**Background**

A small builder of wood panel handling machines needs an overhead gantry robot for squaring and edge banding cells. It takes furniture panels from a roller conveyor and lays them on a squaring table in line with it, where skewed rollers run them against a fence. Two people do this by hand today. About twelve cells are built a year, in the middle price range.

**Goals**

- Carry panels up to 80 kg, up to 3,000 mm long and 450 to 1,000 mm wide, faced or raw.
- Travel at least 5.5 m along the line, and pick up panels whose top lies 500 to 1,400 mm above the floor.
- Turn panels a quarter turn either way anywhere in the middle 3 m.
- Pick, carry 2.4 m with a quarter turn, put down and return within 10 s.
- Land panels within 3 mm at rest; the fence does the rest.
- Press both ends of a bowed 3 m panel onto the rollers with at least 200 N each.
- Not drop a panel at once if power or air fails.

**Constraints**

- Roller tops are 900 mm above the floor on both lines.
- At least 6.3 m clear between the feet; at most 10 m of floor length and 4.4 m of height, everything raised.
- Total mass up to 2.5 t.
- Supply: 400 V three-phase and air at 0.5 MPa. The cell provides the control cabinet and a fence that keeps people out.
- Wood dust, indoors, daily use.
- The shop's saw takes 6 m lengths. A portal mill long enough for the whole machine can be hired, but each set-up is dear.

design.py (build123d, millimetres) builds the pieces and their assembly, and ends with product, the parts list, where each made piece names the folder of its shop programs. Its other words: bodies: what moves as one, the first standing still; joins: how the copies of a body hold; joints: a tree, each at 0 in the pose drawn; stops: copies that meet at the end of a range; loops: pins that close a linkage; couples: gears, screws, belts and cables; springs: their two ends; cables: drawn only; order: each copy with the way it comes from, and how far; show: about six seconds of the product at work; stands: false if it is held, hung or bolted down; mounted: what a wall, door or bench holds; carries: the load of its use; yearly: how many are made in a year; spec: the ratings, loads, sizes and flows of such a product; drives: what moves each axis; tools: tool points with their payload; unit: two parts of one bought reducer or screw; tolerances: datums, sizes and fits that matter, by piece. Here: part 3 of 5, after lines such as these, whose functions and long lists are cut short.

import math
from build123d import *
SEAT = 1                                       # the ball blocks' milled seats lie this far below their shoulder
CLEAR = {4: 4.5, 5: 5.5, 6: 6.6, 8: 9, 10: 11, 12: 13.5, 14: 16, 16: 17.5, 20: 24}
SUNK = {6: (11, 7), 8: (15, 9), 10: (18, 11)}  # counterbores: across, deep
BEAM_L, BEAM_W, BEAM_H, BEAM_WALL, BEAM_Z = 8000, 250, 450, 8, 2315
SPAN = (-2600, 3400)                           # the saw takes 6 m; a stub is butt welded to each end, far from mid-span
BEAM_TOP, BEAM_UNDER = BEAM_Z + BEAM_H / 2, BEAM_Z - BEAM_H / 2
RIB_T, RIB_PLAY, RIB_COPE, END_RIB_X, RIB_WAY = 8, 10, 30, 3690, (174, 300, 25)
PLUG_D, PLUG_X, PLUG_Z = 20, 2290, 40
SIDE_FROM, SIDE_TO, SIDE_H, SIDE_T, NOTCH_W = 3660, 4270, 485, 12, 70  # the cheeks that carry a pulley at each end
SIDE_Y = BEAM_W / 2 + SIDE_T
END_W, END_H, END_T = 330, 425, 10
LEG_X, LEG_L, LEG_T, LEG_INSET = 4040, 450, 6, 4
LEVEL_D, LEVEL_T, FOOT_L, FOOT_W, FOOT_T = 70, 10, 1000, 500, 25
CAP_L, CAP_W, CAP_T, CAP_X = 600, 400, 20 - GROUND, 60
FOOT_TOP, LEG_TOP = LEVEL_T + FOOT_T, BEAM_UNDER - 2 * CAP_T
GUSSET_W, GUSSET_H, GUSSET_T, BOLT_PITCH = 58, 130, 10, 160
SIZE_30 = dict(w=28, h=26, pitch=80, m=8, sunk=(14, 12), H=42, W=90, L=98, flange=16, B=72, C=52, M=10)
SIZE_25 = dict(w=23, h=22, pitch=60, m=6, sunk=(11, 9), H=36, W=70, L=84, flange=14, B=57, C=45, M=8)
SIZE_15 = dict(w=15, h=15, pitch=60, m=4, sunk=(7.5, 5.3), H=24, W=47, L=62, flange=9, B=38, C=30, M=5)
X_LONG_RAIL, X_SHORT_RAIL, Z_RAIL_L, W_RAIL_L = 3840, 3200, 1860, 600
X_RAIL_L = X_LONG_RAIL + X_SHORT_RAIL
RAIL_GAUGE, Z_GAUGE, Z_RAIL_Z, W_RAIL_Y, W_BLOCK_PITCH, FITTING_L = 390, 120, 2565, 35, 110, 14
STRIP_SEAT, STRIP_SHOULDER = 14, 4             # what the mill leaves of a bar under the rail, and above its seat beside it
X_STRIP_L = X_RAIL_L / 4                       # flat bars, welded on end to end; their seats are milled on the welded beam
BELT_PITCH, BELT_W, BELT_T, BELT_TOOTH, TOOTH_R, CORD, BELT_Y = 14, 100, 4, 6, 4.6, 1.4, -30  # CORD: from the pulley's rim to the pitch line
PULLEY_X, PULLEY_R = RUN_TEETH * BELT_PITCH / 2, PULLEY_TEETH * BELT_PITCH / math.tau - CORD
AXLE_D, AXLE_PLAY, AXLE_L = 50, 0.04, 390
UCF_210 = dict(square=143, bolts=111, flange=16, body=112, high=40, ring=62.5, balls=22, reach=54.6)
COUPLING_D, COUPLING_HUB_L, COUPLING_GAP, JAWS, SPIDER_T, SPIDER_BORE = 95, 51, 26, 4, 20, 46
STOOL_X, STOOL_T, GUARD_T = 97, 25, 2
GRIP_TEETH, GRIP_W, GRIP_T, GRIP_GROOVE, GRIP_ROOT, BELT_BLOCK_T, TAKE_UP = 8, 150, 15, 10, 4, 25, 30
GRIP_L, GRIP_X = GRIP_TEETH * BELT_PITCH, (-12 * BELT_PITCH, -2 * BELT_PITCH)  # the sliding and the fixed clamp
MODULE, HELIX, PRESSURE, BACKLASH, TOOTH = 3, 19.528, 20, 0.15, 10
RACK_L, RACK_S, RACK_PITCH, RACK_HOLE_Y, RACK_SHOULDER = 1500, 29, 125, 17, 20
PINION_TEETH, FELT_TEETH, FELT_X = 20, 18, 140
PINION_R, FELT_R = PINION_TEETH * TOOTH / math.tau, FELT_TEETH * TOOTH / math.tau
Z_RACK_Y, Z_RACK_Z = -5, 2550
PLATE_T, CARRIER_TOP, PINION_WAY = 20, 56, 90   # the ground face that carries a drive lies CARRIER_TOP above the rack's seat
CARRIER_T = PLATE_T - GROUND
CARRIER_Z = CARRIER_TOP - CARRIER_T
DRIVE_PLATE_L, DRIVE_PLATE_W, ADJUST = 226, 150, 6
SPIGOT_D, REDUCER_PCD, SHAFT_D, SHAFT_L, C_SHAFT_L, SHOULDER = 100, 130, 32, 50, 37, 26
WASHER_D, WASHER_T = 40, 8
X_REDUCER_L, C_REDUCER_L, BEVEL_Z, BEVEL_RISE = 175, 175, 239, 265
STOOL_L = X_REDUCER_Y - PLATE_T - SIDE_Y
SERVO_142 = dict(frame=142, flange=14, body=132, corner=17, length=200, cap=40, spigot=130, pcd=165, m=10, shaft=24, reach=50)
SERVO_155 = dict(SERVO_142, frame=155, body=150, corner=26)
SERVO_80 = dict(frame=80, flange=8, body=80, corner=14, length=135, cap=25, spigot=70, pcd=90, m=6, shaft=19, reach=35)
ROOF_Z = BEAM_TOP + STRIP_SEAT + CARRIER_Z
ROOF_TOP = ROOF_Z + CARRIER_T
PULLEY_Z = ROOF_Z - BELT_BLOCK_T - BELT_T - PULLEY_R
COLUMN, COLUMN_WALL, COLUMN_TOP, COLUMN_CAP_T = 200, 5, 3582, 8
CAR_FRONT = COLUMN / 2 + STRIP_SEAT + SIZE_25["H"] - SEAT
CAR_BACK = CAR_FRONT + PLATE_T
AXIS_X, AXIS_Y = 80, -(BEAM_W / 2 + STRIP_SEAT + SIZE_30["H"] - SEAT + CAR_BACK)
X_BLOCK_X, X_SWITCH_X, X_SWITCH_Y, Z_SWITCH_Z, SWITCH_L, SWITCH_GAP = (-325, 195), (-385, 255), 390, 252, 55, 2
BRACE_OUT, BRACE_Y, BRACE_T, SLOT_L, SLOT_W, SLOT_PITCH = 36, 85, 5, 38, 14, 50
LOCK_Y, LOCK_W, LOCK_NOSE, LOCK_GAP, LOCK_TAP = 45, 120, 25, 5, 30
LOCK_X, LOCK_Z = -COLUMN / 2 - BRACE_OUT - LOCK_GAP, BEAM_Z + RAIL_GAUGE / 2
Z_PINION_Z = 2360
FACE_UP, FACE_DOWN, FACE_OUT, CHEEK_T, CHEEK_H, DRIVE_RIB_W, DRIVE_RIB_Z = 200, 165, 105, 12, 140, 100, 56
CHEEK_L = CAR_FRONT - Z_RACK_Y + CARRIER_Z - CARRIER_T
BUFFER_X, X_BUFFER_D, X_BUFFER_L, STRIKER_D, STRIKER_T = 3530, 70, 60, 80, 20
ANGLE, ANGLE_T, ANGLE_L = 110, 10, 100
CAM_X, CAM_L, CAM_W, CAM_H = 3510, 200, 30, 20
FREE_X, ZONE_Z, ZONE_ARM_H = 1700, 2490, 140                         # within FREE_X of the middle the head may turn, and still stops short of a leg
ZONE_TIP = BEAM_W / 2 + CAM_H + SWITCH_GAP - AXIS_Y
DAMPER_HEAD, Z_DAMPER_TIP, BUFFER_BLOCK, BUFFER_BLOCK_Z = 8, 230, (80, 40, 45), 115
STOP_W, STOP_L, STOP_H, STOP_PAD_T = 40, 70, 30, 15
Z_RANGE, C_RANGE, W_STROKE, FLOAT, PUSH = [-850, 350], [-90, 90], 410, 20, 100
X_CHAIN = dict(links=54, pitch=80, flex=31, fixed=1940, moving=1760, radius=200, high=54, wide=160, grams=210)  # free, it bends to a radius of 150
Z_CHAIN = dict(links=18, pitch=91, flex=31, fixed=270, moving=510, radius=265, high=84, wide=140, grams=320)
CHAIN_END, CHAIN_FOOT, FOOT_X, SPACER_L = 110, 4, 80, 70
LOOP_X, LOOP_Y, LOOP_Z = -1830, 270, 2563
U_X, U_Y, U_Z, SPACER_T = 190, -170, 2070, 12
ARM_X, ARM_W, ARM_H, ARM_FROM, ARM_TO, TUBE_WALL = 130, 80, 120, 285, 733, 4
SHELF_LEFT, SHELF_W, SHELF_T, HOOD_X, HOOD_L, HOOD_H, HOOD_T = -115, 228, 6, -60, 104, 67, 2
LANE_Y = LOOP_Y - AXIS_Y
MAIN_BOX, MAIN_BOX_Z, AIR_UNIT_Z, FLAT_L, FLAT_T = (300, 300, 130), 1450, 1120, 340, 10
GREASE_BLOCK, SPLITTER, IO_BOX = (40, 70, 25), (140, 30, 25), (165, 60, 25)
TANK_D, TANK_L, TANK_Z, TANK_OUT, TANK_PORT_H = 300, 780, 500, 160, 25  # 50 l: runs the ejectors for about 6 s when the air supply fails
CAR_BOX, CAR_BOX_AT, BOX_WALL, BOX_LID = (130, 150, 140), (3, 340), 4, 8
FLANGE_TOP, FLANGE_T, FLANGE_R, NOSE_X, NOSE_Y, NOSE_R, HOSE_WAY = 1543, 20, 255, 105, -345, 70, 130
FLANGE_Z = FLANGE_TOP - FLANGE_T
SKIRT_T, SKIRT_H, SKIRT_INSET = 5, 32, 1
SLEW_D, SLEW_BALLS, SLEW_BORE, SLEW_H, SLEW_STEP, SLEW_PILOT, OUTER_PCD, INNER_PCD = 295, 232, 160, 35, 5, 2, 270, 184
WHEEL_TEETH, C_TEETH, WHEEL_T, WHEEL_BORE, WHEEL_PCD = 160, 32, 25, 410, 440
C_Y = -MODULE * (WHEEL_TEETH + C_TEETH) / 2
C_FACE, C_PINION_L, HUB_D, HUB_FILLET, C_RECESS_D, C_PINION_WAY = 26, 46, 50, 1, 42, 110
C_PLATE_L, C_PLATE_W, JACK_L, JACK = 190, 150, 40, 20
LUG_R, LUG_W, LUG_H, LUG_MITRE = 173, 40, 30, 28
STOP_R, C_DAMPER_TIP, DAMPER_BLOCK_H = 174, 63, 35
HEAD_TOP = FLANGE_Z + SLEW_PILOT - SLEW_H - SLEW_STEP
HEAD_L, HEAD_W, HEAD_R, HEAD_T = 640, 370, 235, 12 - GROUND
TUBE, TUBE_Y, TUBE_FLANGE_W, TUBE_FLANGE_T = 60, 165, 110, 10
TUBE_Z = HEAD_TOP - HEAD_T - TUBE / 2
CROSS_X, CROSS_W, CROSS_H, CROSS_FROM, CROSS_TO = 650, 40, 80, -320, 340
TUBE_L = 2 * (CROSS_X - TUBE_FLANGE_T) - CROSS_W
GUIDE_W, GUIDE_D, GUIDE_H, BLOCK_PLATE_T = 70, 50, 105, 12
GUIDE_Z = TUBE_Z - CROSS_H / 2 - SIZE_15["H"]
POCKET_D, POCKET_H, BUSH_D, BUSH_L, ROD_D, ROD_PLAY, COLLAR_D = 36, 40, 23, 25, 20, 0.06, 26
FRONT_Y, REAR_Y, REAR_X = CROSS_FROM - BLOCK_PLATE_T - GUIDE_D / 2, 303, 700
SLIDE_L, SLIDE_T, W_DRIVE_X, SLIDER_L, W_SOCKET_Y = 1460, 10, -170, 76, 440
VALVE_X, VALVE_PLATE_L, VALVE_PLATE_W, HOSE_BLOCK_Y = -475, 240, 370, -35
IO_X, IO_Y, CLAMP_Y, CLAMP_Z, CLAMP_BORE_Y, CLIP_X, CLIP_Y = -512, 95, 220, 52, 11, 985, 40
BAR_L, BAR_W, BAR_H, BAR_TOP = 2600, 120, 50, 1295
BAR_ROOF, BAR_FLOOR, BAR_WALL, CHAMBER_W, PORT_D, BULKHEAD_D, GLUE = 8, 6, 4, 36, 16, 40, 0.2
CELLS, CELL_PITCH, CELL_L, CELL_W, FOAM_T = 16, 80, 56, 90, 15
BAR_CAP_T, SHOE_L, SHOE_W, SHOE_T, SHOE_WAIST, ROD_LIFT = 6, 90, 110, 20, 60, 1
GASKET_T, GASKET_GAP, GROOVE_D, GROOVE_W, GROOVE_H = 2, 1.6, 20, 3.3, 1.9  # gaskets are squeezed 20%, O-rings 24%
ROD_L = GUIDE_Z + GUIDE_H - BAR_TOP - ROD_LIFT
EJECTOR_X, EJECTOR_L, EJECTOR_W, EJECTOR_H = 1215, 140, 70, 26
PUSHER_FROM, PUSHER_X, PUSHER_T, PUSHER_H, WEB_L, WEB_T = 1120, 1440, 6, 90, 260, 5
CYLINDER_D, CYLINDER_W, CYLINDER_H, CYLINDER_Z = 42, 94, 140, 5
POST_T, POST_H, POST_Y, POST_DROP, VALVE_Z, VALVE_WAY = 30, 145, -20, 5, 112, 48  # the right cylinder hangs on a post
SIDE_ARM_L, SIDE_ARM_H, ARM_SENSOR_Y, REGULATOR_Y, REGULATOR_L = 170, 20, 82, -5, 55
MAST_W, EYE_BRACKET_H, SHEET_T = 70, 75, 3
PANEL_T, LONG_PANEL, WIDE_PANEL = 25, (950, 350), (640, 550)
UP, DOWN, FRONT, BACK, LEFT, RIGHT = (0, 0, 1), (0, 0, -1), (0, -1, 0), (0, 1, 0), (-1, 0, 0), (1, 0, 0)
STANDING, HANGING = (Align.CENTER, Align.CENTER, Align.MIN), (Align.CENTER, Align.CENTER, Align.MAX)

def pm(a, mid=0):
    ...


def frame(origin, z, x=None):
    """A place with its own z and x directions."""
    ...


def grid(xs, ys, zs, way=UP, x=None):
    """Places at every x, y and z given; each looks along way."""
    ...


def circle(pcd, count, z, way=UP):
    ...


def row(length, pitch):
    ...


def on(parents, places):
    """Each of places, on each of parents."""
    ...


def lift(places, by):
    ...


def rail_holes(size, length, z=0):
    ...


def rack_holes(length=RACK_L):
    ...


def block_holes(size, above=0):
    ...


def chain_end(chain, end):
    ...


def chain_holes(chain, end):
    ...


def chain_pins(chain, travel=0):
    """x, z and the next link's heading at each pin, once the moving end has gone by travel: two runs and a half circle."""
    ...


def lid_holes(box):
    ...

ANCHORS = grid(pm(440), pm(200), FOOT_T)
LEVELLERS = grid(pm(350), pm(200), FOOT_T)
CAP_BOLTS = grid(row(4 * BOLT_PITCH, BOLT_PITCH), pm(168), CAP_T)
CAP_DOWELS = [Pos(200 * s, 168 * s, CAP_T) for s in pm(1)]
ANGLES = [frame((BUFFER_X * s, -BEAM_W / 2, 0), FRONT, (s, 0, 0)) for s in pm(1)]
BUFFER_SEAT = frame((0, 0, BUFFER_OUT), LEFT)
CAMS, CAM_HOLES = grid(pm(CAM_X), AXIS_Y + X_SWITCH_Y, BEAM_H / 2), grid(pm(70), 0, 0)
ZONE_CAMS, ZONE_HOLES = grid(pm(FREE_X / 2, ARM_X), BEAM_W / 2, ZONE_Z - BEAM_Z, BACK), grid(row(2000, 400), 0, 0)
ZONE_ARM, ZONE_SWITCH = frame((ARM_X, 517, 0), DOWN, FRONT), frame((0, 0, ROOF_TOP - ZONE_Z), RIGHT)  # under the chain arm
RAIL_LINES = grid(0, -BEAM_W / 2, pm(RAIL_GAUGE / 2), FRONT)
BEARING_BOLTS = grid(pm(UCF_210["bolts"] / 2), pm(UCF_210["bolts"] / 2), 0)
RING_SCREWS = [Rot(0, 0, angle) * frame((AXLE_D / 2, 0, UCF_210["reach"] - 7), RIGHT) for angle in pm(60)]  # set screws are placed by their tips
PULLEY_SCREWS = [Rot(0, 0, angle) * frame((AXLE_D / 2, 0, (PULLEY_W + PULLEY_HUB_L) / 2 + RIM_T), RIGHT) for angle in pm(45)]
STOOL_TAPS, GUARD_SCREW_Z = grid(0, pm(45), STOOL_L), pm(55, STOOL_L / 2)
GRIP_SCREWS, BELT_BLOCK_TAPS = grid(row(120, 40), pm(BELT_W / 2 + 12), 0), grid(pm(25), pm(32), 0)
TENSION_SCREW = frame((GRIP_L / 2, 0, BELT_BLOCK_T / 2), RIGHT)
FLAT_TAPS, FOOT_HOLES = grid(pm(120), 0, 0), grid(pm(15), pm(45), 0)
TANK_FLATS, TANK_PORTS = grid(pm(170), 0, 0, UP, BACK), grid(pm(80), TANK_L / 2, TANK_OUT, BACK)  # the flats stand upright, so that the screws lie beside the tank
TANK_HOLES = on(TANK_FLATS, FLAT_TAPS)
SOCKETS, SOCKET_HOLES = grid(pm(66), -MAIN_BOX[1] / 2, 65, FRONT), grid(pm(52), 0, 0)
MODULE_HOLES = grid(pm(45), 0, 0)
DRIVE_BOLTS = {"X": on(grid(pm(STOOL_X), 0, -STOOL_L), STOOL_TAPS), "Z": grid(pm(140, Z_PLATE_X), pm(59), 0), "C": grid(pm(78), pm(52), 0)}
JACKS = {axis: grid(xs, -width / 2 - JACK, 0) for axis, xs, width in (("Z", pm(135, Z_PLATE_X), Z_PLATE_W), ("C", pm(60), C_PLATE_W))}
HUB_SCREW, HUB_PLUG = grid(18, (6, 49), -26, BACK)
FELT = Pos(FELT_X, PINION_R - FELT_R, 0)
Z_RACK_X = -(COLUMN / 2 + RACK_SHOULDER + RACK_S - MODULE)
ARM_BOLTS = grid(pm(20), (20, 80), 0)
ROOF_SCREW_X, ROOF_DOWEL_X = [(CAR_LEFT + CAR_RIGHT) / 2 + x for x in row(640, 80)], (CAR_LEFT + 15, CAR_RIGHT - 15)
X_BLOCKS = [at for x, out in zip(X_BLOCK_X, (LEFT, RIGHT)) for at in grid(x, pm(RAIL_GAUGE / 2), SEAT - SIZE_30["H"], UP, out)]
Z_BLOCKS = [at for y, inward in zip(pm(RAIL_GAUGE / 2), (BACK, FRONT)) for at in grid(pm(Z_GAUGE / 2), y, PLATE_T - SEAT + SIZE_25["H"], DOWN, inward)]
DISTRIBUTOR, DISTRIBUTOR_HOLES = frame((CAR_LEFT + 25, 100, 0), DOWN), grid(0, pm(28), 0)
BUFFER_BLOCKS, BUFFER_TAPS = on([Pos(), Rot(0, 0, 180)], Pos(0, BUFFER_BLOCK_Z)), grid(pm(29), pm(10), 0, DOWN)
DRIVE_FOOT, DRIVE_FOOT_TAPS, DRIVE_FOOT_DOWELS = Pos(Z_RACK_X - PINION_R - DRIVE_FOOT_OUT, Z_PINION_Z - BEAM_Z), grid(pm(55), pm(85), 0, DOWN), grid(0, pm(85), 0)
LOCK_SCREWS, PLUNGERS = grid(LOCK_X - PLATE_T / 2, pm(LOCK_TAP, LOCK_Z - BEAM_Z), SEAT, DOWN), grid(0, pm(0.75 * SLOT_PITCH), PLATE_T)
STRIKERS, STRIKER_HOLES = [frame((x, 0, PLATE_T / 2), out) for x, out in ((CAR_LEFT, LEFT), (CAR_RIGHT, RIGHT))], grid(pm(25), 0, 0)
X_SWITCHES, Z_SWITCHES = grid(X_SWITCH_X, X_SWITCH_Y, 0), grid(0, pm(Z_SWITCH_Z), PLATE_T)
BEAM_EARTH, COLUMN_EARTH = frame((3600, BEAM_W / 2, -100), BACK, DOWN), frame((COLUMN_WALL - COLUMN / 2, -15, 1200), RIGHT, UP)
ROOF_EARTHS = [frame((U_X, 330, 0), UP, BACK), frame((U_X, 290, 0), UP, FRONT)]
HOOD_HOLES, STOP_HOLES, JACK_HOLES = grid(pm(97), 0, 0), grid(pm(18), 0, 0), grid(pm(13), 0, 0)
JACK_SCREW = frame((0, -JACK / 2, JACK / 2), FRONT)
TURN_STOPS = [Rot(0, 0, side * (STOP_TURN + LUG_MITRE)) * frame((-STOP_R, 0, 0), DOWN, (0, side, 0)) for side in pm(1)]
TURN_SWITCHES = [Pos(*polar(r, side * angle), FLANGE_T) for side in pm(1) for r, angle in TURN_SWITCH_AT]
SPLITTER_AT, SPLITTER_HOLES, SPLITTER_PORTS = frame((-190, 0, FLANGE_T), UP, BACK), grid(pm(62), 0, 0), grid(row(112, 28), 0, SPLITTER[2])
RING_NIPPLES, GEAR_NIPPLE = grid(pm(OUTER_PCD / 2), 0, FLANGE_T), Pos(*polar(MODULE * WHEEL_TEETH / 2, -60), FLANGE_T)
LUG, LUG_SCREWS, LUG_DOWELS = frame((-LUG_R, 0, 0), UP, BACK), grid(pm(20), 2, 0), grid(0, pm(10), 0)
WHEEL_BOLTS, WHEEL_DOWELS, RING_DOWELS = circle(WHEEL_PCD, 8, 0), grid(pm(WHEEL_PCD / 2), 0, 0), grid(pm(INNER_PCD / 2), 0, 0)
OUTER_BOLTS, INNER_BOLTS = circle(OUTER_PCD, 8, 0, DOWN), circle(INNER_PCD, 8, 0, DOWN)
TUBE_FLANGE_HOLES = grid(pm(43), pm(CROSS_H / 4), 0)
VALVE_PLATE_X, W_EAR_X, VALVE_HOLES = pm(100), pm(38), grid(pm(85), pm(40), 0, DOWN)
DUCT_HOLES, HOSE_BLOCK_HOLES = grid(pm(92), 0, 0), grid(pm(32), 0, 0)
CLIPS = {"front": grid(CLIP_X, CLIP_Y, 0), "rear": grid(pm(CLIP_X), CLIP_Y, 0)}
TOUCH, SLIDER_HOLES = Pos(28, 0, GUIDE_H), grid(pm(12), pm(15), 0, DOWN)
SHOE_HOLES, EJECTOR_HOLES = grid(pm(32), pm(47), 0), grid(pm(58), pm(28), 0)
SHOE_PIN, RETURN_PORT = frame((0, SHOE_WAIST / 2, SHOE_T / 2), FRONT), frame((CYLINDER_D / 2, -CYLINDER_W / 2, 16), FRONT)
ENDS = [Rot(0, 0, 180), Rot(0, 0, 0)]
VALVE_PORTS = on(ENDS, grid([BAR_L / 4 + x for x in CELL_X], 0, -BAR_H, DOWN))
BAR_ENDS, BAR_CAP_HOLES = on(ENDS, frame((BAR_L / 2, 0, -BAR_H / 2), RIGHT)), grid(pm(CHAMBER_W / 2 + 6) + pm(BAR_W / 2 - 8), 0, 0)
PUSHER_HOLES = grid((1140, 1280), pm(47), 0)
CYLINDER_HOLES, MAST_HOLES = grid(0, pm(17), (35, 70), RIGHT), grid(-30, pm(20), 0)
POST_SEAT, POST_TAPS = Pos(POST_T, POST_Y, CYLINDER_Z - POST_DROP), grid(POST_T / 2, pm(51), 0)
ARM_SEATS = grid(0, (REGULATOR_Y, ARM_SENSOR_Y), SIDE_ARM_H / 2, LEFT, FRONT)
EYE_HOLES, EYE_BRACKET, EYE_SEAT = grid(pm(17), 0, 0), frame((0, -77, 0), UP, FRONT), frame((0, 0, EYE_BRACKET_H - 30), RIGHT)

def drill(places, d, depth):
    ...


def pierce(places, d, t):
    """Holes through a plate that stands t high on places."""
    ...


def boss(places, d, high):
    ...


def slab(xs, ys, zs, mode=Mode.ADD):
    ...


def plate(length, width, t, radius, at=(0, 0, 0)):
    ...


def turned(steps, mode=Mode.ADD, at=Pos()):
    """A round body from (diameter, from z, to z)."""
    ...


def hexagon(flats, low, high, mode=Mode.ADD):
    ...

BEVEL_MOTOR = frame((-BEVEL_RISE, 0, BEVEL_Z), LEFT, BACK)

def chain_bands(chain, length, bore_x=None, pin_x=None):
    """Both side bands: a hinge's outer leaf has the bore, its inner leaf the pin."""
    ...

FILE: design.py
def make_chain_end(chain, end):
    """End bracket; its hinge is the origin."""
    with BuildPart() as p:
        chain_bands(chain, CHAIN_END, **{"pin_x" if end == "fixed" else "bore_x": 0})
        slab(pm(CHAIN_END - FOOT_X, FOOT_X), pm(chain["wide"] / 2 - 4), (-chain["high"] / 2, CHAIN_FOOT - chain["high"] / 2))
        pierce(on(Pos(FOOT_X, 0, -chain["high"] / 2), FOOT_HOLES), CLEAR[6], CHAIN_FOOT)
    return p.part


def make_enclosure(box, feet, glands, sockets=()):
    with BuildPart() as p:
        plate(*box, 6)
        slab(pm(box[0] / 2 - BOX_WALL), pm(box[1] / 2 - BOX_WALL), (BOX_WALL, box[2]), Mode.SUBTRACT)
        with Locations(lid_holes(box)):
            Box(12, 12, box[2] - BOX_WALL, align=HANGING)
        slab(pm(55), pm(17), (BOX_WALL, 12))  # mounting rail
        drill(lid_holes(box), 4, 12)
        drill(lift(MODULE_HOLES, 12), 4, 10)
        pierce(feet, CLEAR[6], BOX_WALL)
        drill(glands, 20, BOX_WALL)
        for socket in sockets:
            drill(socket, 28, BOX_WALL)
            drill(on(socket, SOCKET_HOLES), 4, BOX_WALL)
    return p.part


def make_enclosure_lid(box, button=False):
    with BuildPart() as p:
        plate(*box[:2], BOX_LID, 6, (0, 0, box[2]))
        chamfer(p.edges().group_by(Axis.Z)[-1], 2)
        slab(pm(box[0] / 2 - 16), pm(box[1] / 2 - 16), (box[2], box[2] + BOX_LID - BOX_WALL), Mode.SUBTRACT)
        pierce(lid_holes(box), CLEAR[4], BOX_LID)
        if button:
            pierce(Pos(0, -80, box[2]), 22, BOX_LID)
        else:
            slab(pm(16), (-10, 58), pm(2, box[2] + BOX_LID), Mode.SUBTRACT)  # sunk panel
    return p.part


def make_terminal_row(length, high, pitch):
    """Terminals or input slices side by side."""
    with BuildPart() as p:
        Box(length, 44, high, align=STANDING)
        with Locations(grid(row(length - pitch, pitch), 0, high)):
            Box(1, 44, 8, mode=Mode.SUBTRACT)
        pierce(MODULE_HOLES, CLEAR[4], 4)
        pierce(lift(MODULE_HOLES, 4), 10, high)
    return p.part


def make_socket():
    with BuildPart() as p:
        plate(118, 44, 5, 4)
        plate(88, 38, 30, 5)
        slab(pm(39), pm(14), (16, 30), Mode.SUBTRACT)
        slab(pm(3), (10, 14), (16, 30))  # key
        pierce(SOCKET_HOLES, CLEAR[4], 5)
    return p.part


def make_signal_socket():
    with BuildPart() as p:
        turned([(20, -7, 0), (23, 0, 24)])
        hexagon(25, 0, 5)
        drill(Pos(0, 0, 24), 18, 14)
        slab(pm(1.5), (7, 10), (10, 24))  # key
    return p.part


def make_stop_button():
    with BuildPart() as p:
        turned([(20, -45, -12), (22, -12, 0), (30, 0, 16), (40, 16, 30)])
        fillet(p.edges().sort_by(Axis.Z)[-1], 6)
    return p.part

def make_air_unit():
    """Shut-off valve, filter regulator with gauge, pressure switch; G1/2 ports."""
    with BuildPart() as p:
        plate(264, 40, 4, 4)
        for x in (-66, 0, 66):
            plate(64, 70, 66, 6, (x, 0, 4))
        boss(frame((0, -35, 38), FRONT), 52, 110)
        boss(frame((0, 35, 38), BACK), 40, 55)
        boss(Pos(0, 0, 70), 46, 18)
        drill([frame((-98, 0, 38), LEFT), frame((98, 0, 38), RIGHT)], 19, 14)
        pierce(FLAT_TAPS, CLEAR[6], 4)
    return p.part


def make_air_tank():
    """Stands along y, with its feet on z = 0; non-return valve, safety valve and outlet on top, drain below."""
    at = frame((0, -TANK_L / 2, TANK_OUT), BACK)
    with BuildPart() as p:
        turned([(TANK_D, 0, TANK_L)], at=at)
        fillet(p.edges().filter_by(GeomType.CIRCLE), 50)
        for y in pm(120):
            slab(pm(190), pm(20, y), (0, 4))
            slab(pm(80), pm(20, y), (0, 36))
        boss(TANK_PORTS[0], 30, 50)
        boss(TANK_PORTS[1], 22, TANK_PORT_H)
        boss(frame((0, TANK_L / 2, TANK_OUT), BACK), 20, 40)
        boss(frame((0, -TANK_L / 2, TANK_OUT), FRONT), 20, 15)
        turned([(TANK_D - 6, 50, TANK_L - 50), (TANK_D - 100, 4, TANK_L - 4)], Mode.SUBTRACT, at)
        drill(lift(TANK_PORTS, 50), 10, 55)
        pierce(TANK_HOLES, CLEAR[6], 4)
    return p.part


def make_regulator():
    with BuildPart() as p:
        plate(46, 30, 28, 4)
        Cylinder(15, REGULATOR_L, align=STANDING)
        boss(grid(pm(12), 15, 18, BACK), 12, 12)  # push-in fittings
        pierce(EYE_HOLES, 5, 12)
    return p.part


def make_regulator_knob():
    with BuildPart() as p:
        Cylinder(16, 26, align=STANDING)
        fillet(p.edges().sort_by(Axis.Z)[-1], 4)
        pierce(circle(35, 10, 0), 5, 26)  # flutes
    return p.part


def make_limit_switch():
    with BuildPart() as p:
        Cylinder(6, SWITCH_L, align=HANGING)
    return p.part


def make_lubricator():
    with BuildPart() as p:
        turned([(10, -12, 0), (76, 0, 55), (68, 55, 140)])
        fillet(p.edges().sort_by(Axis.Z)[-1], 10)
    return p.part


def make_air_elbow():
    with BuildPart() as p:
        turned([(20, -18, 0), (22, 0, 32)])
        hexagon(27, 0, 6)
        boss(frame((0, 0, 20), BACK), 20, 30)
        pierce(Pos(0, 0, -18), 12, 43)
        drill(frame((0, 30, 20), BACK), 12.2, 24)
    return p.part


def make_valve_terminal():
    with BuildPart() as p:
        plate(200, 110, 36, 4)
        for x in row(6 * 22, 22):
            slab(pm(10, x + 25), pm(48), (36, 64))
        slab((-96, -48), pm(50), (36, 70))  # bus node
        drill(VALVE_HOLES, 5, 12)
    return p.part


def make_socket_box(box, sockets, screws, m):
    """Its M12 sockets look up."""
    with BuildPart() as p:
        plate(*box, 6)
        boss(sockets, 13, 8)
        pierce(screws, CLEAR[m], box[2])
    return p.part


def make_cable_duct():
    with BuildPart() as p:
        plate(204, 30, 25, 2)
        slab(pm(85), pm(13), (2, 23), Mode.SUBTRACT)
        with Locations(grid(row(168, 12), 0, 13)):
            Box(5, 30, 16, mode=Mode.SUBTRACT)
        pierce(DUCT_HOLES, CLEAR[4], 25)
    return p.part


def make_hose_block():
    with BuildPart() as p:
        plate(80, 30, 25, 2)
        boss(grid(pm(12), 0, 25), 16, 8)  # push-in fittings
        drill(grid(pm(12), 0, 33), 10, 26)
        drill([frame((12 * side, -15 * side, 13), (0, -side, 0)) for side in pm(1)], 8, 15)
        pierce(HOSE_BLOCK_HOLES, CLEAR[4], 25)
    return p.part


def make_ejector():
    with BuildPart() as p:
        plate(EJECTOR_L, EJECTOR_W, EJECTOR_H, 5)
        chamfer(p.edges().group_by(Axis.Z)[-1], 2)
        boss(grid(38, (-20, 0, 20), EJECTOR_H), 13, 10)  # air in, M12 socket, air on to the pusher
        pierce(Pos(), PORT_D, 18)
        with BuildSketch():  # O-ring groove
            Circle(GROOVE_D / 2 + GROOVE_W)
            Circle(GROOVE_D / 2, mode=Mode.SUBTRACT)
        extrude(amount=GROOVE_H, mode=Mode.SUBTRACT)
        drill(frame((0, EJECTOR_W / 2, 14), BACK), 12, EJECTOR_W / 2)  # exhaust
        pierce(EJECTOR_HOLES, CLEAR[5], EJECTOR_H)
    return p.part


def make_check_valve():
    with BuildPart() as p:
        Cylinder(5, 12, align=HANGING)
        hexagon(13, 0, 3)
        pierce(Pos(0, 0, -12), 4, 15)
    return p.part


def make_pusher_valve():
    with BuildPart() as p:
        Cylinder(5, 6, align=HANGING)
        plate(32, 30, 50, 3)
        plate(24, 26, 35, 3, (0, 0, 50))  # coil
    return p.part


def make_panel_sensor():
    with BuildPart() as p:
        plate(50, 60, 24, 5)
        drill(frame((0, -30, 12), FRONT), 16, 2)  # lens
        boss(frame((0, 30, 12), BACK), 12, 12)
        pierce(EYE_HOLES, 5, 12)
    return p.part


def make_contact_switch():
    with BuildPart() as p:
        plate(12, 30, 12, 2)
        pierce(Pos(), CLEAR[4], 12)
    return p.part


def make_panel(size):
    with BuildPart() as p:
        Box(*size, PANEL_T, align=HANGING)
    return p.part


# ---------------------------------------------------------------- where each copy stands, in the order of assembly
PLACES, BODIES, STANDARD, PRESSED = {}, {"frame": []}, {}, []
KINDS = {"ISO4762": "Cap screw", "ISO4017": "Hex bolt", "ISO7380": "Button screw", "ISO10642": "Countersunk screw", "ISO4032": "Nut",
         "ISO4035": "Thin nut", "ISO7089": "Washer", "ISO2338": "Dowel", "ROD": "Anchor rod", "ISO7040": "Lock nut", "ORING": "O-ring", "ISO4026": "Set screw"}


def toward(at, way=UP):
    return [round(v, 6) for v in (at * Pos(way)).position - at.position]


def fit(body, name, places):
    """Enters copies of a piece on a body, and gives their names."""
    kind, _, size = name.partition(" ")
    if kind in KINDS:
        STANDARD[f"{KINDS[kind]} {size}"] = name
        name = f"{KINDS[kind]} {size}"
    copies = []
    for at in on(places, Pos()):
        PLACES.setdefault(name, []).append(at)
        copies.append(f"{name}-{len(PLACES[name])}")
    BODIES.setdefault(body, []).extend(copies)
    return copies


def put(body, name, places, way=UP, travel=80, singly=False):
    """Steps that bring the copies in; way is in each copy's own frame."""
    steps = {}
    for copy, at in zip(fit(body, name, places), on(places, Pos())):
        steps.setdefault(copy if singly else tuple(toward(at, way)), {"put": [], "from": toward(at, way), "travel": travel})["put"].append(copy)
    return list(steps.values())


def dowels(body, places, *pieces):
    steps = put(body, "ISO2338 8x30", places)
    PRESSED.extend([copy, into, "press"] for step in steps for copy in step["put"] for into in pieces)
    return steps


def unit(at, /, *parts, way=UP, travel=100, **more):
    """The parts (body, name, place on at) of one bought unit go in together."""
    return [{"put": [copy for body, name, *place in parts for copy in fit(body, name, on(at, place or Pos()))], "from": toward(at, way), "travel": travel, **more}]


def group(name, steps, *path):
    way = {"path": list(path)} if len(path) > 1 else {"from": list(Vector(path[0]).normalized()), "travel": Vector(path[0]).length}
    return [{"group": name, "steps": steps}, {"put": [f"@{name}"], **way}]


LEGS = [Pos(-LEG_X, 0), Pos(LEG_X, 0) * Rot(0, 0, 180)]
CAPS = on(LEGS, Pos(CAP_X, 0, LEG_TOP))
BEAM, AXIS = Pos(0, 0, BEAM_Z), Pos(AXIS_X, AXIS_Y)
TERMINAL_BOX = frame((LEG_X, BEAM_W / 2 + FLAT_T, MAIN_BOX_Z), BACK, LEFT)
AIR_UNIT = TERMINAL_BOX * Pos(0, AIR_UNIT_Z - MAIN_BOX_Z)
AIR_TANK = TERMINAL_BOX * Pos(0, TANK_Z - MAIN_BOX_Z)
LOWER_RAIL, UPPER_RAIL = X_RAILS = lift(on(BEAM, RAIL_LINES), STRIP_SEAT)
AXLES = dict(zip(("return pulley", "X pulley"), grid(pm(PULLEY_X), 0, PULLEY_Z, BACK, UP)))
STOOL, GRIPS = frame((PULLEY_X, SIDE_Y, PULLEY_Z), BACK), grid(GRIP_X, BELT_Y, ROOF_Z - BELT_BLOCK_T)
CARRIAGE, ROOF = AXIS * frame((0, CAR_BACK, BEAM_Z), FRONT), AXIS * Pos(0, 0, ROOF_TOP)
JUNCTION_BOX = ROOF * Pos(CAR_BOX_AT)
SHELF = ROOF * Pos(0, LANE_Y, ARM_H)
CHAIN_HOOD = SHELF * frame((HOOD_X, 0, SHELF_T), UP, BACK)
Z_DRIVE = AXIS * frame((Z_RACK_X - PINION_R, Z_RACK_Y, Z_PINION_Z), FRONT, DOWN)
FELT_AT = Z_DRIVE * FELT
LOCK = AXIS * frame((LOCK_X, LOCK_Y, LOCK_Z), LEFT)
REDUCERS = {"X": STOOL * Pos(0, 0, STOOL_L + PLATE_T), "Z": Z_DRIVE * Pos(0, 0, CARRIER_TOP + PLATE_T), "C": AXIS * Pos(0, C_Y, FLANGE_TOP + PLATE_T)}
DRIVEN = {"X": ("frame", "X pulley"), "Z": ("carriage", "Z pinion"), "C": ("column", "C pinion")}  # what carries each drive, and what it turns
MOTOR_SEATS = {"X": Pos(0, 0, X_REDUCER_L), "Z": BEVEL_MOTOR, "C": Pos(0, 0, C_REDUCER_L)}
MOTORS = {k: REDUCERS[k] * seat for k, seat in MOTOR_SEATS.items()}
SERVOS = {"X": SERVO_142, "Z": SERVO_155, "C": SERVO_80}
TUBE_FOOT, FLANGE, HEAD = AXIS * Pos(0, 0, FLANGE_TOP), AXIS * Pos(0, 0, FLANGE_Z), AXIS * Pos(0, 0, HEAD_TOP)
EARTHS = {"frame": [BEAM * BEAM_EARTH], "carriage": on(ROOF, ROOF_EARTHS), "column": [TUBE_FOOT * COLUMN_EARTH]}
Z_RAILS = on(AXIS, grid(pm(Z_GAUGE / 2), COLUMN / 2 + STRIP_SEAT, Z_RAIL_Z, BACK, UP))
Z_RACK = AXIS * frame((Z_RACK_X, Z_RACK_Y, Z_RACK_Z), FRONT, DOWN)
Z_STOPS = [AXIS * frame((0, COLUMN / 2, BEAM_Z - end + way[2] * (Z_DAMPER_TIP + STOP_L / 2)), BACK, way) for end, way in zip(Z_RANGE, (UP, DOWN))]
X_LOOP, Z_LOOP = Pos(LOOP_X, LOOP_Y, LOOP_Z), AXIS * frame((U_X, U_Y, U_Z), FRONT, UP)
CHAINS = {"X": (X_CHAIN, X_LOOP, "frame", "carriage"), "Z": (Z_CHAIN, Z_LOOP, "carriage", "column")}
CHAIN_LINKS = {axis: [at * Pos(x, 0, z) * Rot(0, 180 + heading, 0) for x, z, heading in chain_pins(chain)] for axis, (chain, at, *_) in CHAINS.items()}
TUBE_FLANGES = on(on(AXIS, ENDS), grid(TUBE_L / 2, pm(TUBE_Y), TUBE_Z, RIGHT))
FLANGE_SCREWS = on(on(TUBE_FLANGES, TUBE_FLANGE_HOLES), Rot(180, 0, 0))
CROSS_MEMBERS = [AXIS * Pos(-CROSS_X, 0, TUBE_Z) * Rot(0, 180, 0), AXIS * Pos(CROSS_X, 0, TUBE_Z)]
W_RAILS, W_BLOCKS = [on(AXIS, grid(pm(CROSS_X), y, TUBE_Z - CROSS_H / 2, DOWN, BACK)) for y in (W_RAIL_Y, REAR_Y)]
W_BLOCKS += on(W_BLOCKS, Pos(-W_BLOCK_PITCH, 0) * Rot(0, 0, 180))
W_DRIVE, VALVE_PLATE = [AXIS * Pos(x, 0, TUBE_Z - TUBE / 2) for x in (W_DRIVE_X, VALVE_X)]
DUCT = AXIS * frame((CROSS_W / 2 - CROSS_X, 0, TUBE_Z + CROSS_H / 4), RIGHT)
HOSE_BLOCK = AXIS * frame((CROSS_X - CROSS_W / 2, HOSE_BLOCK_Y, TUBE_Z + CROSS_H / 4), LEFT)
CLAMPS = on(AXIS, grid(pm(CROSS_X), CLAMP_Y, TUBE_Z + CROSS_H / 2))
MODULE_SCREWS = on(DUCT, DUCT_HOLES) + on(HOSE_BLOCK, HOSE_BLOCK_HOLES) + on(CLAMPS, Rot(0, 0, 90))
GUIDES = {"front": on(AXIS, grid(pm(CROSS_X), FRONT_Y, GUIDE_Z)), "rear": on(AXIS, grid(pm(REAR_X), REAR_Y, GUIDE_Z, UP, FRONT))}
BARS = {"front": AXIS * Pos(0, FRONT_Y, BAR_TOP), "rear": AXIS * Pos(0, REAR_Y, BAR_TOP)}
PUSHERS = dict(zip(("left pusher", "right pusher"), on(on(BARS["front"], ENDS), Pos(PUSHER_X, 0))))
CYLINDERS = {name: at * seat for (name, at), seat in zip(PUSHERS.items(), (Pos(0, 0, CYLINDER_Z), POST_SEAT))}
SIDE_ARM = PUSHERS["right pusher"] * Pos(0, 0, POST_H)
SUCTION_Z = BAR_TOP - BAR_H - FOAM_T  # the vacuum squeezes the foam by a third; it is drawn free


def leg_steps(leg, cap, flats=()):
    foot = leg * Pos(0, 0, LEVEL_T)
    return [*put("frame", "Foot plate", foot),
            *put("frame", "Leg face", leg * frame((0, BEAM_W / 2, 0), FRONT), BACK),
            *put("frame", "Leg inner wall", leg, FRONT, 400), *put("frame", "Leg outer wall", leg, FRONT, 400),
            *put("frame", "Leg face", leg * frame((0, LEG_T - BEAM_W / 2, 0), FRONT), travel=200),
            *put("frame", "Leg cap", cap), *(put("frame", "Box flat", flats) if flats else []),
            *put("frame", "ISO4035 M20", on(foot, LEVELLERS)), *put("frame", "ISO4017 M20x50", lift(on(foot, LEVELLERS), 50 - FOOT_T))]


def rail_screws(body, screw, rails, size, length):
    return put(body, screw, on(rails, rail_holes(size, length, size["h"] - size["sunk"][1])))


def rack_steps(body, screw, racks):
    return [*put(body, "Rack", racks, singly=True), *put(body, screw, lift(on(racks, rack_holes()), RACK_S - SUNK[8][1]))]


def beam_steps():
    """Welded and stress relieved; then the rails' seats, the pads and the stool are machined."""
    strips = grid(row(X_RAIL_L, X_STRIP_L), 0, 0)
    cheeks = [step for end in ENDS for y, way in ((-BEAM_W / 2, UP), (SIDE_Y, DOWN)) for step in put("frame", "Beam cheek", end * frame((0, y, BEAM_UNDER), FRONT), way)]
    return [*put("frame", "Beam span", BEAM), *put("frame", "Beam rib", rib(0), UP, SPAN[1] + 20),
            *put("frame", "Beam rib", rib(-PLUG_X), DOWN, 400), *put("frame", "Beam rib", rib(PLUG_X), UP, 1200),
            *put("frame", "Beam left", BEAM, LEFT), *put("frame", "Beam right", BEAM, RIGHT),
            *put("frame", "Beam rib", rib(-END_RIB_X), DOWN, 400), *put("frame", "Beam rib", rib(END_RIB_X), UP, 400),
            *cheeks, *put("frame", "Beam pad", lift(CAPS, CAP_T), DOWN),
            *put("frame", "Beam end plate", on(ENDS, frame((SIDE_TO, 0, BEAM_UNDER + END_H / 2), RIGHT))),
            *put("frame", "Pad gusset", on(on(lift(CAPS, 2 * CAP_T), ENDS[::-1]), grid([x - GUSSET_T / 2 for x in row(3 * BOLT_PITCH, BOLT_PITCH)], SIDE_Y, 0, RIGHT)), RIGHT),
            *put("frame", "Stool wall", on(STOOL, grid(pm(STOOL_X), 0, 0))),
            *put("frame", "Buffer bracket", on(BEAM, ANGLES)), *put("frame", "Buffer rib", on(on(BEAM, ANGLES), grid(ANGLE_T, pm(25, RIB_T / 2), ANGLE_T, FRONT)), BACK),
            *put("frame", "X rail strip", on(UPPER_RAIL, strips), singly=True), *put("frame", "Lower rail strip", on(LOWER_RAIL, strips), singly=True)]


def pulley_steps(wheel, shaft):
    """Shaft and pulley drop into the cheeks' notches, and a bearing goes on from each side."""
    at = AXLES[wheel]
    pulley, bearings = at * Pos(0, 0, BELT_Y), on(at, [frame((0, 0, side * SIDE_Y), (0, 0, side)) for side in pm(1)])
    return [*group(wheel, [*put(wheel, shaft, at), *put(wheel, "Pulley key", at, RIGHT, 20), *put(wheel, "Pulley", pulley, DOWN, 300),
                           *put(wheel, "ISO4026 M10x16", lift(on(pulley, PULLEY_SCREWS), 16 - AXLE_PLAY / 2), travel=30)], (0, 0, 250)),
            *(step for place in bearings for step in unit(place, ("frame", "Flanged bearing"), (wheel, "Flanged bearing ring"), travel=220)),
            *put("frame", "ISO4017 M14x30", lift(on(bearings, BEARING_BOLTS), UCF_210["flange"])),
            *put(wheel, "ISO4026 M10x10", lift(on(bearings, RING_SCREWS), 10 - AXLE_PLAY / 2), travel=20)]


def hub_steps(wheel, hub, shoulder, end, key="Key", seat=Pos(), way=UP):
    """A hub goes over its key up to a shaft's shoulder, and a washer on the shaft's end holds it there."""
    washer = shoulder * Pos(0, 0, end + 1)
    return [*put(wheel, key, lift(shoulder, end / 2), RIGHT, 20), *put(wheel, hub, shoulder * seat, way),
            *put(wheel, "End washer", washer), *put(wheel, "ISO10642 M10x25", lift(washer, WASHER_T))]


def belt_steps():
    """The belt is drawn through the beam and round both pulleys, and its ends are clamped."""
    shoulder, guards = AXLES["X pulley"] * Pos(0, 0, AXLE_L / 2), on(on(STOOL, ENDS), frame((0, -DRIVE_PLATE_W / 2, 0), FRONT))
    return [*pulley_steps("return pulley", "Return shaft"), *pulley_steps("X pulley", "Drive shaft"),
            *hub_steps("X pulley", "Coupling hub", shoulder, SHAFT_L), *put("X pulley", "Coupling spider", lift(shoulder, COUPLING_HUB_L + COUPLING_GAP / 2)),
            *drive_steps("X", "Drive plate", (0, 0, 250)),
            *put("frame", "Coupling guard", guards), *put("frame", "ISO7380 M5x10", on(guards, grid(pm(STOOL_X), GUARD_SCREW_Z, GUARD_T))),
            *put("carriage", "Belt grip", lift(GRIPS, -BELT_T)), {"put": fit("frame", "Belt", frame((0, BELT_Y, PULLEY_Z), FRONT)), "in_place": "threaded"},
            *put("carriage", "Belt tensioner", GRIPS[0]), *put("carriage", "Belt anchor", GRIPS[1]),
            *put("carriage", "ISO4762 M8x30", lift(on(GRIPS, GRIP_SCREWS), BELT_BLOCK_T - SUNK[8][1])), *put("carriage", "Cap screw M12x180", GRIPS[1] * TENSION_SCREW, travel=200)]


def jack_steps(body, jacks):
    return [*put(body, "Jack block", jacks), *put(body, "ISO4762 M5x30", lift(on(jacks, JACK_HOLES), JACK)),
            *put(body, "ISO4035 M8", on(jacks, JACK_SCREW), travel=45), *put(body, "ISO4017 M8x40", lift(on(jacks, JACK_SCREW), 40 - 1.5 * JACK), travel=45)]


def drive_steps(axis, carrier, *path):
    """Reducer, plate and pinion or hub are put together on the bench and set into mesh; then the motor is clamped in."""
    at, servo, motor, (body, wheel), rotor = REDUCERS[axis], SERVOS[axis], MOTORS[axis], DRIVEN[axis], f"{axis} rotor"
    turning = Rot(0, 0, {"X": -90, "Z": 0, "C": 180 / C_TEETH}[axis])
    shoulder, cap, bolts = at * turning * frame((0, 0, -SHOULDER), DOWN), Pos(0, 0, BEVEL_Z + 75), on(at, DRIVE_BOLTS[axis])
    hub = {"X": ("Coupling hub", shoulder, SHAFT_L),
           "Z": ("Rack pinion", shoulder, SHAFT_L, "Key", frame((0, 0, SHAFT_L + 1), DOWN), DOWN),
           "C": ("C pinion", shoulder, C_SHAFT_L, "C key", frame((0, 0, C_PINION_L), DOWN), DOWN)}[axis]
    bench = [*unit(at, (body, f"{axis} reducer"), (wheel, f"{axis} reducer output", turning), (rotor, f"{axis} reducer input", MOTOR_SEATS[axis]),
                   *([(body, "Z reducer cap", cap)] if axis == "Z" else [])),
             *(put(body, "ISO7380 M5x20", on(at * cap, circle(84, 4, 10))) if axis == "Z" else []),
             *put(body, carrier, lift(at, -PLATE_T), DOWN, 100),
             *put(body, "ISO4762 M8x25", on(at, circle(REDUCER_PCD, 4, SUNK[8][1] - PLATE_T, DOWN))), *hub_steps(wheel, *hub)]
    return [*group(f"{axis} drive", bench, *[toward(at, move) for move in path]),
            *put(body, "ISO7089 M10", bolts, travel=45), *put(body, "ISO4762 M10x40" if axis == "Z" else "ISO4017 M10x35", lift(bolts, 2), travel=45),
            *(jack_steps(body, on(lift(at, -PLATE_T), JACKS[axis])) if axis in JACKS else []),
            *unit(motor, (body, f"{axis} motor"), (rotor, f"{axis} motor rotor")),
            *put(body, "ISO4762 M6x20" if axis == "C" else "ISO4762 M10x30", on(motor, circle(servo["pcd"], 4, servo["flange"]))),
            *put(rotor, "ISO4762 M6x16", motor * HUB_SCREW), *put(body, "Screw plug", motor * HUB_PLUG, travel=40)]


def felt_steps():
    """The felt pinion turns as it slides into the rack."""
    return unit(FELT_AT, ("carriage", "Felt axle"), ("Z felt", "Felt pinion"), way=DOWN, travel=60,
                lead=-FELT_TEETH * TOOTH / math.tan(math.radians(HELIX)), at=list(FELT_AT.position))


def box_steps(body, name, at, box, feet, glands, module):
    return [*put(body, name, at), *put(body, "ISO4762 M6x12", lift(on(at, feet), BOX_WALL), travel=200),
            *put(body, module, lift(at, 12), travel=200), *put(body, "ISO4762 M4x12", lift(on(at, MODULE_HOLES), 16), travel=200),
            *put(body, "Gland", on(at, glands), travel=30),
            *put(body, f"{name} lid", at), *put(body, "ISO4762 M4x16", lift(on(at, lid_holes(box)), BOX_LID))]


def guide_steps(body, which):
    steps = []
    for k, at in enumerate(GUIDES[which]):
        steps += group(f"{which} guide {k + 1}", [*put(body, "Guide block", at), *put(body, "Bush", lift(at, POCKET_H + 1), DOWN),
                                                 *put(body, "Bush", lift(at, GUIDE_H - BUSH_L - 1))], (0, 0, 120))
    touch = on(GUIDES[which], TOUCH)
    return [*steps, *put(body, "Contact switch", touch), *put(body, "ISO4762 M4x20", lift(touch, 12))]


def sensor_steps(at):
    eye = at * EYE_SEAT
    return [*put("front bar", "Sensor bracket", at), *put("front bar", "ISO4762 M5x12", lift(on(at, MAST_HOLES), SHEET_T)),
            *put("front bar", "Panel sensor", eye), *put("front bar", "ISO4762 M5x12", on(on(eye, EYE_HOLES), frame((0, 0, -SHEET_T), DOWN)))]


def side_arm_steps():
    regulator, sensor = seats = on(SIDE_ARM, ARM_SEATS)
    return [*put("front bar", "Side arm", SIDE_ARM), *put("front bar", "ISO4762 M6x30", lift(on(SIDE_ARM, POST_TAPS), SIDE_ARM_H)),
            *unit(regulator, ("front bar", "Regulator"), ("front bar", "Regulator knob", Pos(0, 0, REGULATOR_L))), *put("front bar", "Panel sensor", sensor),
            *put("front bar", "ISO4762 M5x40", on(on(seats, EYE_HOLES), frame((0, 0, -POST_T), DOWN)))]


def post_steps(at):
    return [*put("front bar", "Pusher post", at, RIGHT), *put("front bar", "ISO4762 M6x30", lift(on(at * Pos(0, 0, CYLINDER_Z), CYLINDER_HOLES), POST_T - SUNK[6][1]))]


def pusher_steps(name, at):
    cylinder, middle = CYLINDERS[name], Pos(CYLINDER_D / 2, 0)
    webs = grid(-PUSHER_T, pm(BAR_W / 2 - WEB_T, WEB_T / 2), PUSHER_T, FRONT)
    return [*group(name + " bracket", [*put("front bar", "Pusher bracket", at), *put("front bar", "Pusher web", on(at, webs), BACK)], (0, 0, 80)),
            *put("front bar", "ISO4762 M5x16", lift(on(at * Pos(-PUSHER_X, 0), PUSHER_HOLES), PUSHER_T)),
            *(post_steps(at) if name == "right pusher" else []),
            *group(name, [*unit(cylinder, ("front bar", "Pusher cylinder"), (name, "Pusher ram", middle)),
                          *put("front bar", "Pusher valve", cylinder * frame((0, 0, VALVE_Z), LEFT), travel=30)], toward(at, (120, 0, 0))),
            *put("front bar", "ISO4762 M6x50", lift(on(cylinder, CYLINDER_HOLES), CYLINDER_D)),
            *put(name, "Pusher pad", cylinder * middle * frame((0, 0, -16), DOWN))]


def bar_steps(which):
    body, at = f"{which} bar", BARS[which]
    shoes = [Pos(g.position.X, g.position.Y, BAR_TOP) for g in GUIDES[which]]
    ends, ejectors = on(at, BAR_ENDS), on(on(at, ENDS), Pos(EJECTOR_X, 0))
    steps = [*put(body, f"{which.title()} suction bar", at),
             *put(body, "Bulkhead", lift(at, -BAR_H), DOWN),
             *put(body, "Cap gasket", lift(ends, (GASKET_GAP - GASKET_T) / 2)), *put(body, "Bar cap", lift(ends, GASKET_GAP)),
             *put(body, "ISO4762 M5x20", lift(on(ends, BAR_CAP_HOLES), GASKET_GAP + BAR_CAP_T)),
             *put(body, "Check valve", on(at, VALVE_PORTS)), *put(body, "Suction foam", on(at, grid(pm(BAR_L / 4), 0, -BAR_H, DOWN))),
             *put(body, "ORING 20x2.5", lift(ejectors, GROOVE_H / 2)), *put(body, "Ejector", ejectors),
             *put(body, "ISO4762 M5x35", lift(on(ejectors, EJECTOR_HOLES), EJECTOR_H)),
             *put(body, "Cable clip", on(at, CLIPS[which])), *put(body, "ISO4762 M5x20", lift(on(at, CLIPS[which]), 12))]
    for k, shoe in enumerate(shoes):
        steps += group(f"{which} rod {k + 1}", [*put(body, "Rod shoe", shoe), *put(body, "Float rod", lift(shoe, ROD_LIFT)),
                                               *put(body, "ISO2338 8x60", shoe * SHOE_PIN)], (0, 0, 80))
    steps += [*put(body, "ISO4762 M5x30", lift(on(shoes, SHOE_HOLES), SHOE_T)), *put(body, "Float spring", lift(shoes, SHOE_T), travel=200)]
    if which == "front":
        steps += [*(step for name, place in PUSHERS.items() for step in pusher_steps(name, place)),
                  *sensor_steps(at * EYE_BRACKET), *side_arm_steps()]
    tops = lift(shoes, ROD_LIFT + ROD_L)
    return [*group(body, steps, (0, 0, -250)), *put(body, "End washer", tops), *put(body, "ISO10642 M10x25", lift(tops, WASHER_T))]


def chain_steps(axis, fixed_screws, moving_screws):
    """Each link's leaves spring open over the pins of the one before."""
    chain, at, fixed, moving = CHAINS[axis]
    parts = ["link"] * chain["links"] + ["moving end"]
    return [*put(fixed, f"{axis} chain fixed end", at * chain_end(chain, "fixed")), *put(fixed, fixed_screws, lift(on(at, chain_holes(chain, "fixed")), CHAIN_FOOT)),
            *({"put": fit(f"{axis} link {k}", f"{axis} chain {part}", place), "in_place": "opened"} for k, (part, place) in enumerate(zip(parts, CHAIN_LINKS[axis]), 1)),
            *put(moving, moving_screws, lift(on(at, chain_holes(chain, "moving")), CHAIN_FOOT))]


def rib(x):
    return frame((x - RIB_T / 2, -RIB_PLAY / 2, BEAM_Z - RIB_PLAY / 2), RIGHT)


def column_steps():
    """The strips' seats and the foot are milled on the welded, stress relieved column. The blocks run onto its rails before the carriage is screwed to them."""
    return [*put("column", "Column foot", TUBE_FOOT), *put("column", "Column tube", TUBE_FOOT), *put("column", "Column cap", lift(AXIS, COLUMN_TOP)),
            *put("column", "Stop pad", Z_STOPS), *put("column", "Z rail strip", Z_RAILS), *put("column", "Z rack strip", Z_RACK, FRONT),
            *put("column", "Rack brace", AXIS * frame((-COLUMN / 2 - BRACE_OUT, BRACE_Y, Z_RACK_Z), RIGHT), DOWN),
            *dowels("column", on(TUBE_FOOT * frame((0, 0, 15), DOWN), RING_DOWELS), "Column foot-1"),
            *put("column", "Z rail", Z_RAILS), *rail_screws("column", "ISO4762 M6x25", Z_RAILS, SIZE_25, Z_RAIL_L), *rack_steps("column", "ISO4762 M8x30", Z_RACK),
            *({"put": fit("carriage", "Z ball block", at), "path": [[0, 0, Z_RAIL_Z + Z_RAIL_L / 2 + 70 - at.position.Z], [0, 100, 0]]} for at in on(CARRIAGE, Z_BLOCKS)),
            *put("column", "Stop block", lift(Z_STOPS, STOP_PAD_T)), *put("column", "ISO4762 M10x30", lift(on(Z_STOPS, STOP_HOLES), STOP_PAD_T + STOP_H - SUNK[10][1]))]

def carriage_steps():
    blocks, strikers, edge = lift(on(CARRIAGE, BUFFER_BLOCKS), PLATE_T), on(CARRIAGE, STRIKERS), ROOF * Pos(0, CAR_FRONT + PLATE_T / 2)
    arm = on(ROOF * Pos(ARM_X, ARM_FROM), ARM_BOLTS)
    return [*put("carriage", "Carriage plate", CARRIAGE),
            *put("carriage", "Carriage roof", lift(ROOF, -CARRIER_T)), *put("carriage", "ISO4762 M8x25", on(edge, grid(ROOF_SCREW_X, 0, -SUNK[8][1]))),
            *dowels("carriage", on(edge, grid(ROOF_DOWEL_X, 0, -CARRIER_T - 15)), "Carriage plate-1", "Carriage roof-1"),
            *group("chain arm", [*put("carriage", "Chain arm", ROOF * Pos(ARM_X, ARM_FROM, ARM_H / 2)), *put("carriage", "Chain shelf", SHELF)], (0, 0, 80)),
            *put("carriage", "ISO4762 M6x35", on(arm, frame((0, 0, -CARRIER_T), DOWN))), *put("carriage", "ISO7040 M6", lift(arm, TUBE_WALL), travel=30),
            *put("carriage", "Striker", strikers), *put("carriage", "ISO10642 M8x35", lift(on(strikers, STRIKER_HOLES), STRIKER_T)),
            *put("carriage", "Buffer block", blocks), *put("carriage", "ISO4762 M10x35", lift(on(blocks, BUFFER_TAPS), PLATE_T)),
            *put("carriage", "Stop buffer", on(blocks, frame((0, Z_DAMPER_TIP - BUFFER_BLOCK_Z, BUFFER_BLOCK[2] / 2), BACK)), travel=260),
            *put("carriage", "Lock lug", LOCK, LEFT), *put("carriage", "ISO4762 M10x35", on(CARRIAGE, LOCK_SCREWS)), *put("carriage", "Lock plunger", on(LOCK, PLUNGERS)),
            *put("carriage", "Limit switch", lift(on(CARRIAGE, Z_SWITCHES), CAR_FRONT - COLUMN / 2 - STOP_PAD_T - STOP_H - SWITCH_GAP), DOWN),
            *put("carriage", "ISO4035 M12x1", on(on(CARRIAGE, Z_SWITCHES), frame((0, 0, -PLATE_T), DOWN))),
            *put("carriage", "Grease distributor", CARRIAGE * DISTRIBUTOR), *put("carriage", "ISO4762 M6x35", lift(on(CARRIAGE * DISTRIBUTOR, DISTRIBUTOR_HOLES), GREASE_BLOCK[2]))]


def drive_bracket_steps():
    foot, cheek = CARRIAGE * DRIVE_FOOT * Pos(0, 0, PLATE_T), Z_DRIVE * Pos(0, 8 - FACE_OUT, CARRIER_Z - CHEEK_L / 2)
    return [*group("drive bracket", [
                *put("carriage", "Drive foot", foot), *put("carriage", "Drive cheek", cheek * frame((0, 0, 0), BACK, DOWN), LEFT),
                *put("carriage", "Drive rib", on(cheek, grid(pm(DRIVE_RIB_Z, -CHEEK_T / 2), CHEEK_T + DRIVE_RIB_W / 2, 0, RIGHT)), BACK, 220),
                *put("carriage", "Drive face", lift(Z_DRIVE, CARRIER_Z)),
                *dowels("carriage", on(foot * frame((0, 0, 15), DOWN), DRIVE_FOOT_DOWELS), "Drive foot-1")], (0, -50, 0), (-350, 0, 0)),
            *put("carriage", "ISO4762 M10x35", lift(on(foot, DRIVE_FOOT_TAPS), PLATE_T))]


ORDER = [  # screws without a lock nut go in with medium threadlocker, check valves with thread sealant
    # legs and beam
    *put("frame", "Levelling pad", lift(on(LEGS, LEVELLERS), -FOOT_T)),
    *group("left leg", leg_steps(LEGS[0], CAPS[0]), (0, 0, 100)),
    *group("right leg", leg_steps(LEGS[1], CAPS[1], [*on(TERMINAL_BOX, grid(0, pm(110), 0)), AIR_UNIT, *on(AIR_TANK, TANK_FLATS)]), (0, 0, 100)),
    *group("beam", beam_steps(), (0, 0, 200)),
    # the legs stand loose, propped, until the beam is bolted on; the floor is drilled through their feet last
    *(step for side in pm(1) for part, high in (("ISO7089 M16", CAP_T), ("ISO4017 M16x40", CAP_T + 3))
      for step in put("frame", part, [at for at in lift(on(CAPS, CAP_BOLTS), high) if at.position.Y * side > 0])),
    *put("frame", "ISO2338 12x35", lift(on(CAPS, CAP_DOWELS), -18)),
    *put("frame", "ROD M20x70", lift(on(LEGS, ANCHORS), 70 - FOOT_T)),  # resin anchors, as far as the floor
    *put("frame", "ISO7089 M20", lift(on(LEGS, ANCHORS), LEVEL_T)), *put("frame", "ISO4032 M20", lift(on(LEGS, ANCHORS), LEVEL_T + 3)),
    # X guides and belt drive
    *put("frame", "X rail", [seat * Pos(x, 0) for seat, x in zip(X_RAILS, pm(X_SHORT_RAIL / 2))]),
    *put("frame", "X short rail", [seat * Pos(-x, 0) for seat, x in zip(X_RAILS, pm(X_LONG_RAIL / 2))]),
    *rail_screws("frame", "ISO4762 M8x25", X_RAILS, SIZE_30, X_RAIL_L),
    *belt_steps(),
    *({"put": fit("carriage", "X ball block", at), "path": [[X_RAIL_L / 2 + 70 - at.position.X, 0, 0], [0, -150, 0]]} for at in on(CARRIAGE, X_BLOCKS)),
    # column and carriage are joined and aligned on the bench, where every screw is in reach; they go on and come off the beam as one
    *group("column and carriage", [
        *column_steps(), *group("carriage", carriage_steps(), (0, 250, 0)),
        *put("carriage", "ISO4762 M8x30", on(on(CARRIAGE, Z_BLOCKS), block_holes(SIZE_25, PLATE_T - 2 * SEAT))), *drive_bracket_steps()], (0, -900, 0)),
    *put("carriage", "ISO4762 M10x30", on(on(CARRIAGE, X_BLOCKS), block_holes(SIZE_30, PLATE_T - SEAT))),
    # the tension screw draws the belt to 5 kN before the sliding block's bolts are tightened
    *put("carriage", "ISO7089 M10", lift(on(GRIPS, BELT_BLOCK_TAPS), BELT_BLOCK_T + CARRIER_T)),
    *put("carriage", "ISO4017 M10x35", lift(on(GRIPS, BELT_BLOCK_TAPS), BELT_BLOCK_T + CARRIER_T + 2)),
    *put("frame", "X buffer", on(on(BEAM, ANGLES), BUFFER_SEAT)),
    # the cams are shimmed to the switches' gap
    *put("frame", "Limit cam", on(BEAM, CAMS)), *put("frame", "Zone cam", on(BEAM, ZONE_CAMS), singly=True),
    *put("frame", "ISO4762 M6x20", lift(on(BEAM, on(CAMS, CAM_HOLES) + on(ZONE_CAMS, ZONE_HOLES)), CAM_H - SUNK[6][1])),
    *put("carriage", "Limit switch", lift(on(ROOF, X_SWITCHES), BEAM_TOP + CAM_H + SWITCH_GAP + SWITCH_L - ROOF_TOP)),
    *put("carriage", "ISO4035 M12x1", on(ROOF, X_SWITCHES)),
    *put("carriage", "Zone arm", ROOF * ZONE_ARM), *put("carriage", "ISO4762 M5x12", lift(on(ROOF * ZONE_ARM, MAST_HOLES), SHEET_T)),
    *put("carriage", "Limit switch", AXIS * frame((ARM_X, ZONE_TIP, ZONE_Z), FRONT), DOWN),
    *put("carriage", "ISO4035 M12x1", on(ROOF * ZONE_ARM * ZONE_SWITCH, frame((0, 0, -SHEET_T), DOWN))),
    *felt_steps(),
    *drive_steps("Z", "Z drive plate", (0, -8, 0), (0, 0, 250)),
    # flange, slewing ring, head frame and C drive
    *group("flange", [
        *put("column", "Column flange", FLANGE), *put("column", "Skirt half", lift(FLANGE, -SKIRT_H / 2), DOWN),
        *put("column", "Skirt half", FLANGE * Pos(0, 0, -SKIRT_H / 2) * Rot(0, 180, 0)), *put("column", "Damper block", on(FLANGE, TURN_STOPS)),
        *put("column", "Turn buffer", on(on(FLANGE, TURN_STOPS), frame((C_DAMPER_TIP, 0, DAMPER_BLOCK_H / 2), RIGHT)), travel=99)], (0, 0, -100)),
    *put("column", "ISO4762 M10x25", on(lift(FLANGE, SUNK[10][1]), INNER_BOLTS)),
    *put("column", "Grease nipple", on(FLANGE, RING_NIPPLES)), *put("column", "Gear nipple", FLANGE * GEAR_NIPPLE),
    *put("column", "Limit switch", on(on(FLANGE, TURN_SWITCHES), frame((0, 0, HEAD_TOP + LUG_H + SWITCH_GAP - FLANGE_TOP), DOWN)), DOWN),
    *put("column", "ISO4035 M12x1", on(FLANGE, TURN_SWITCHES)),
    *put("column", "Switch splitter", FLANGE * SPLITTER_AT), *put("column", "ISO4762 M5x35", lift(on(FLANGE * SPLITTER_AT, SPLITTER_HOLES), SPLITTER[2])),
    *unit(HEAD, ("column", "Slewing outer ring", Pos(0, 0, SLEW_STEP)), ("head", "Slewing inner ring"), way=DOWN),
    *put("column", "ISO4762 M10x35", on(lift(HEAD, SLEW_STEP + SUNK[10][1]), OUTER_BOLTS)),
    *group("head frame", [
        *put("head", "Head plate", lift(HEAD, -HEAD_T)), *put("head", "Head tube", on(AXIS, grid(0, pm(TUBE_Y), TUBE_Z)), DOWN),
        *put("head", "Tube flange", TUBE_FLANGES),
        *dowels("head", on(lift(HEAD, -11), WHEEL_DOWELS + RING_DOWELS + on(LUG, LUG_DOWELS)), "Head plate-1"),
        *put("head", "Ring gear", HEAD), *put("head", "ISO4762 M8x25", on(lift(HEAD, WHEEL_T - SUNK[8][1]), WHEEL_BOLTS)),
        *put("head", "Turn lug", HEAD * LUG), *put("head", "ISO4762 M10x30", lift(on(HEAD * LUG, LUG_SCREWS), LUG_H - SUNK[10][1]))], (0, 0, -150)),
    *put("head", "ISO4762 M10x30", on(lift(HEAD, -HEAD_T), INNER_BOLTS)),
    *drive_steps("C", "C drive plate", (0, 0, 150)),
    # cross members and the spacing slide
    *put("head", "Cross member", CROSS_MEMBERS, RIGHT),
    *put("head", "T-nut M4", on(W_RAILS, rail_holes(SIZE_15, W_RAIL_L)) + MODULE_SCREWS, RIGHT, 700),
    *({"put": fit("head", "T-nut M8", [at for at in lift(FLANGE_SCREWS, -TUBE_FLANGE_T) if (at.position.Y - AXIS_Y) * end > 0]), "from": [0, end, 0], "travel": 250} for end in pm(1)),
    *put("head", "ISO4762 M8x20", FLANGE_SCREWS),
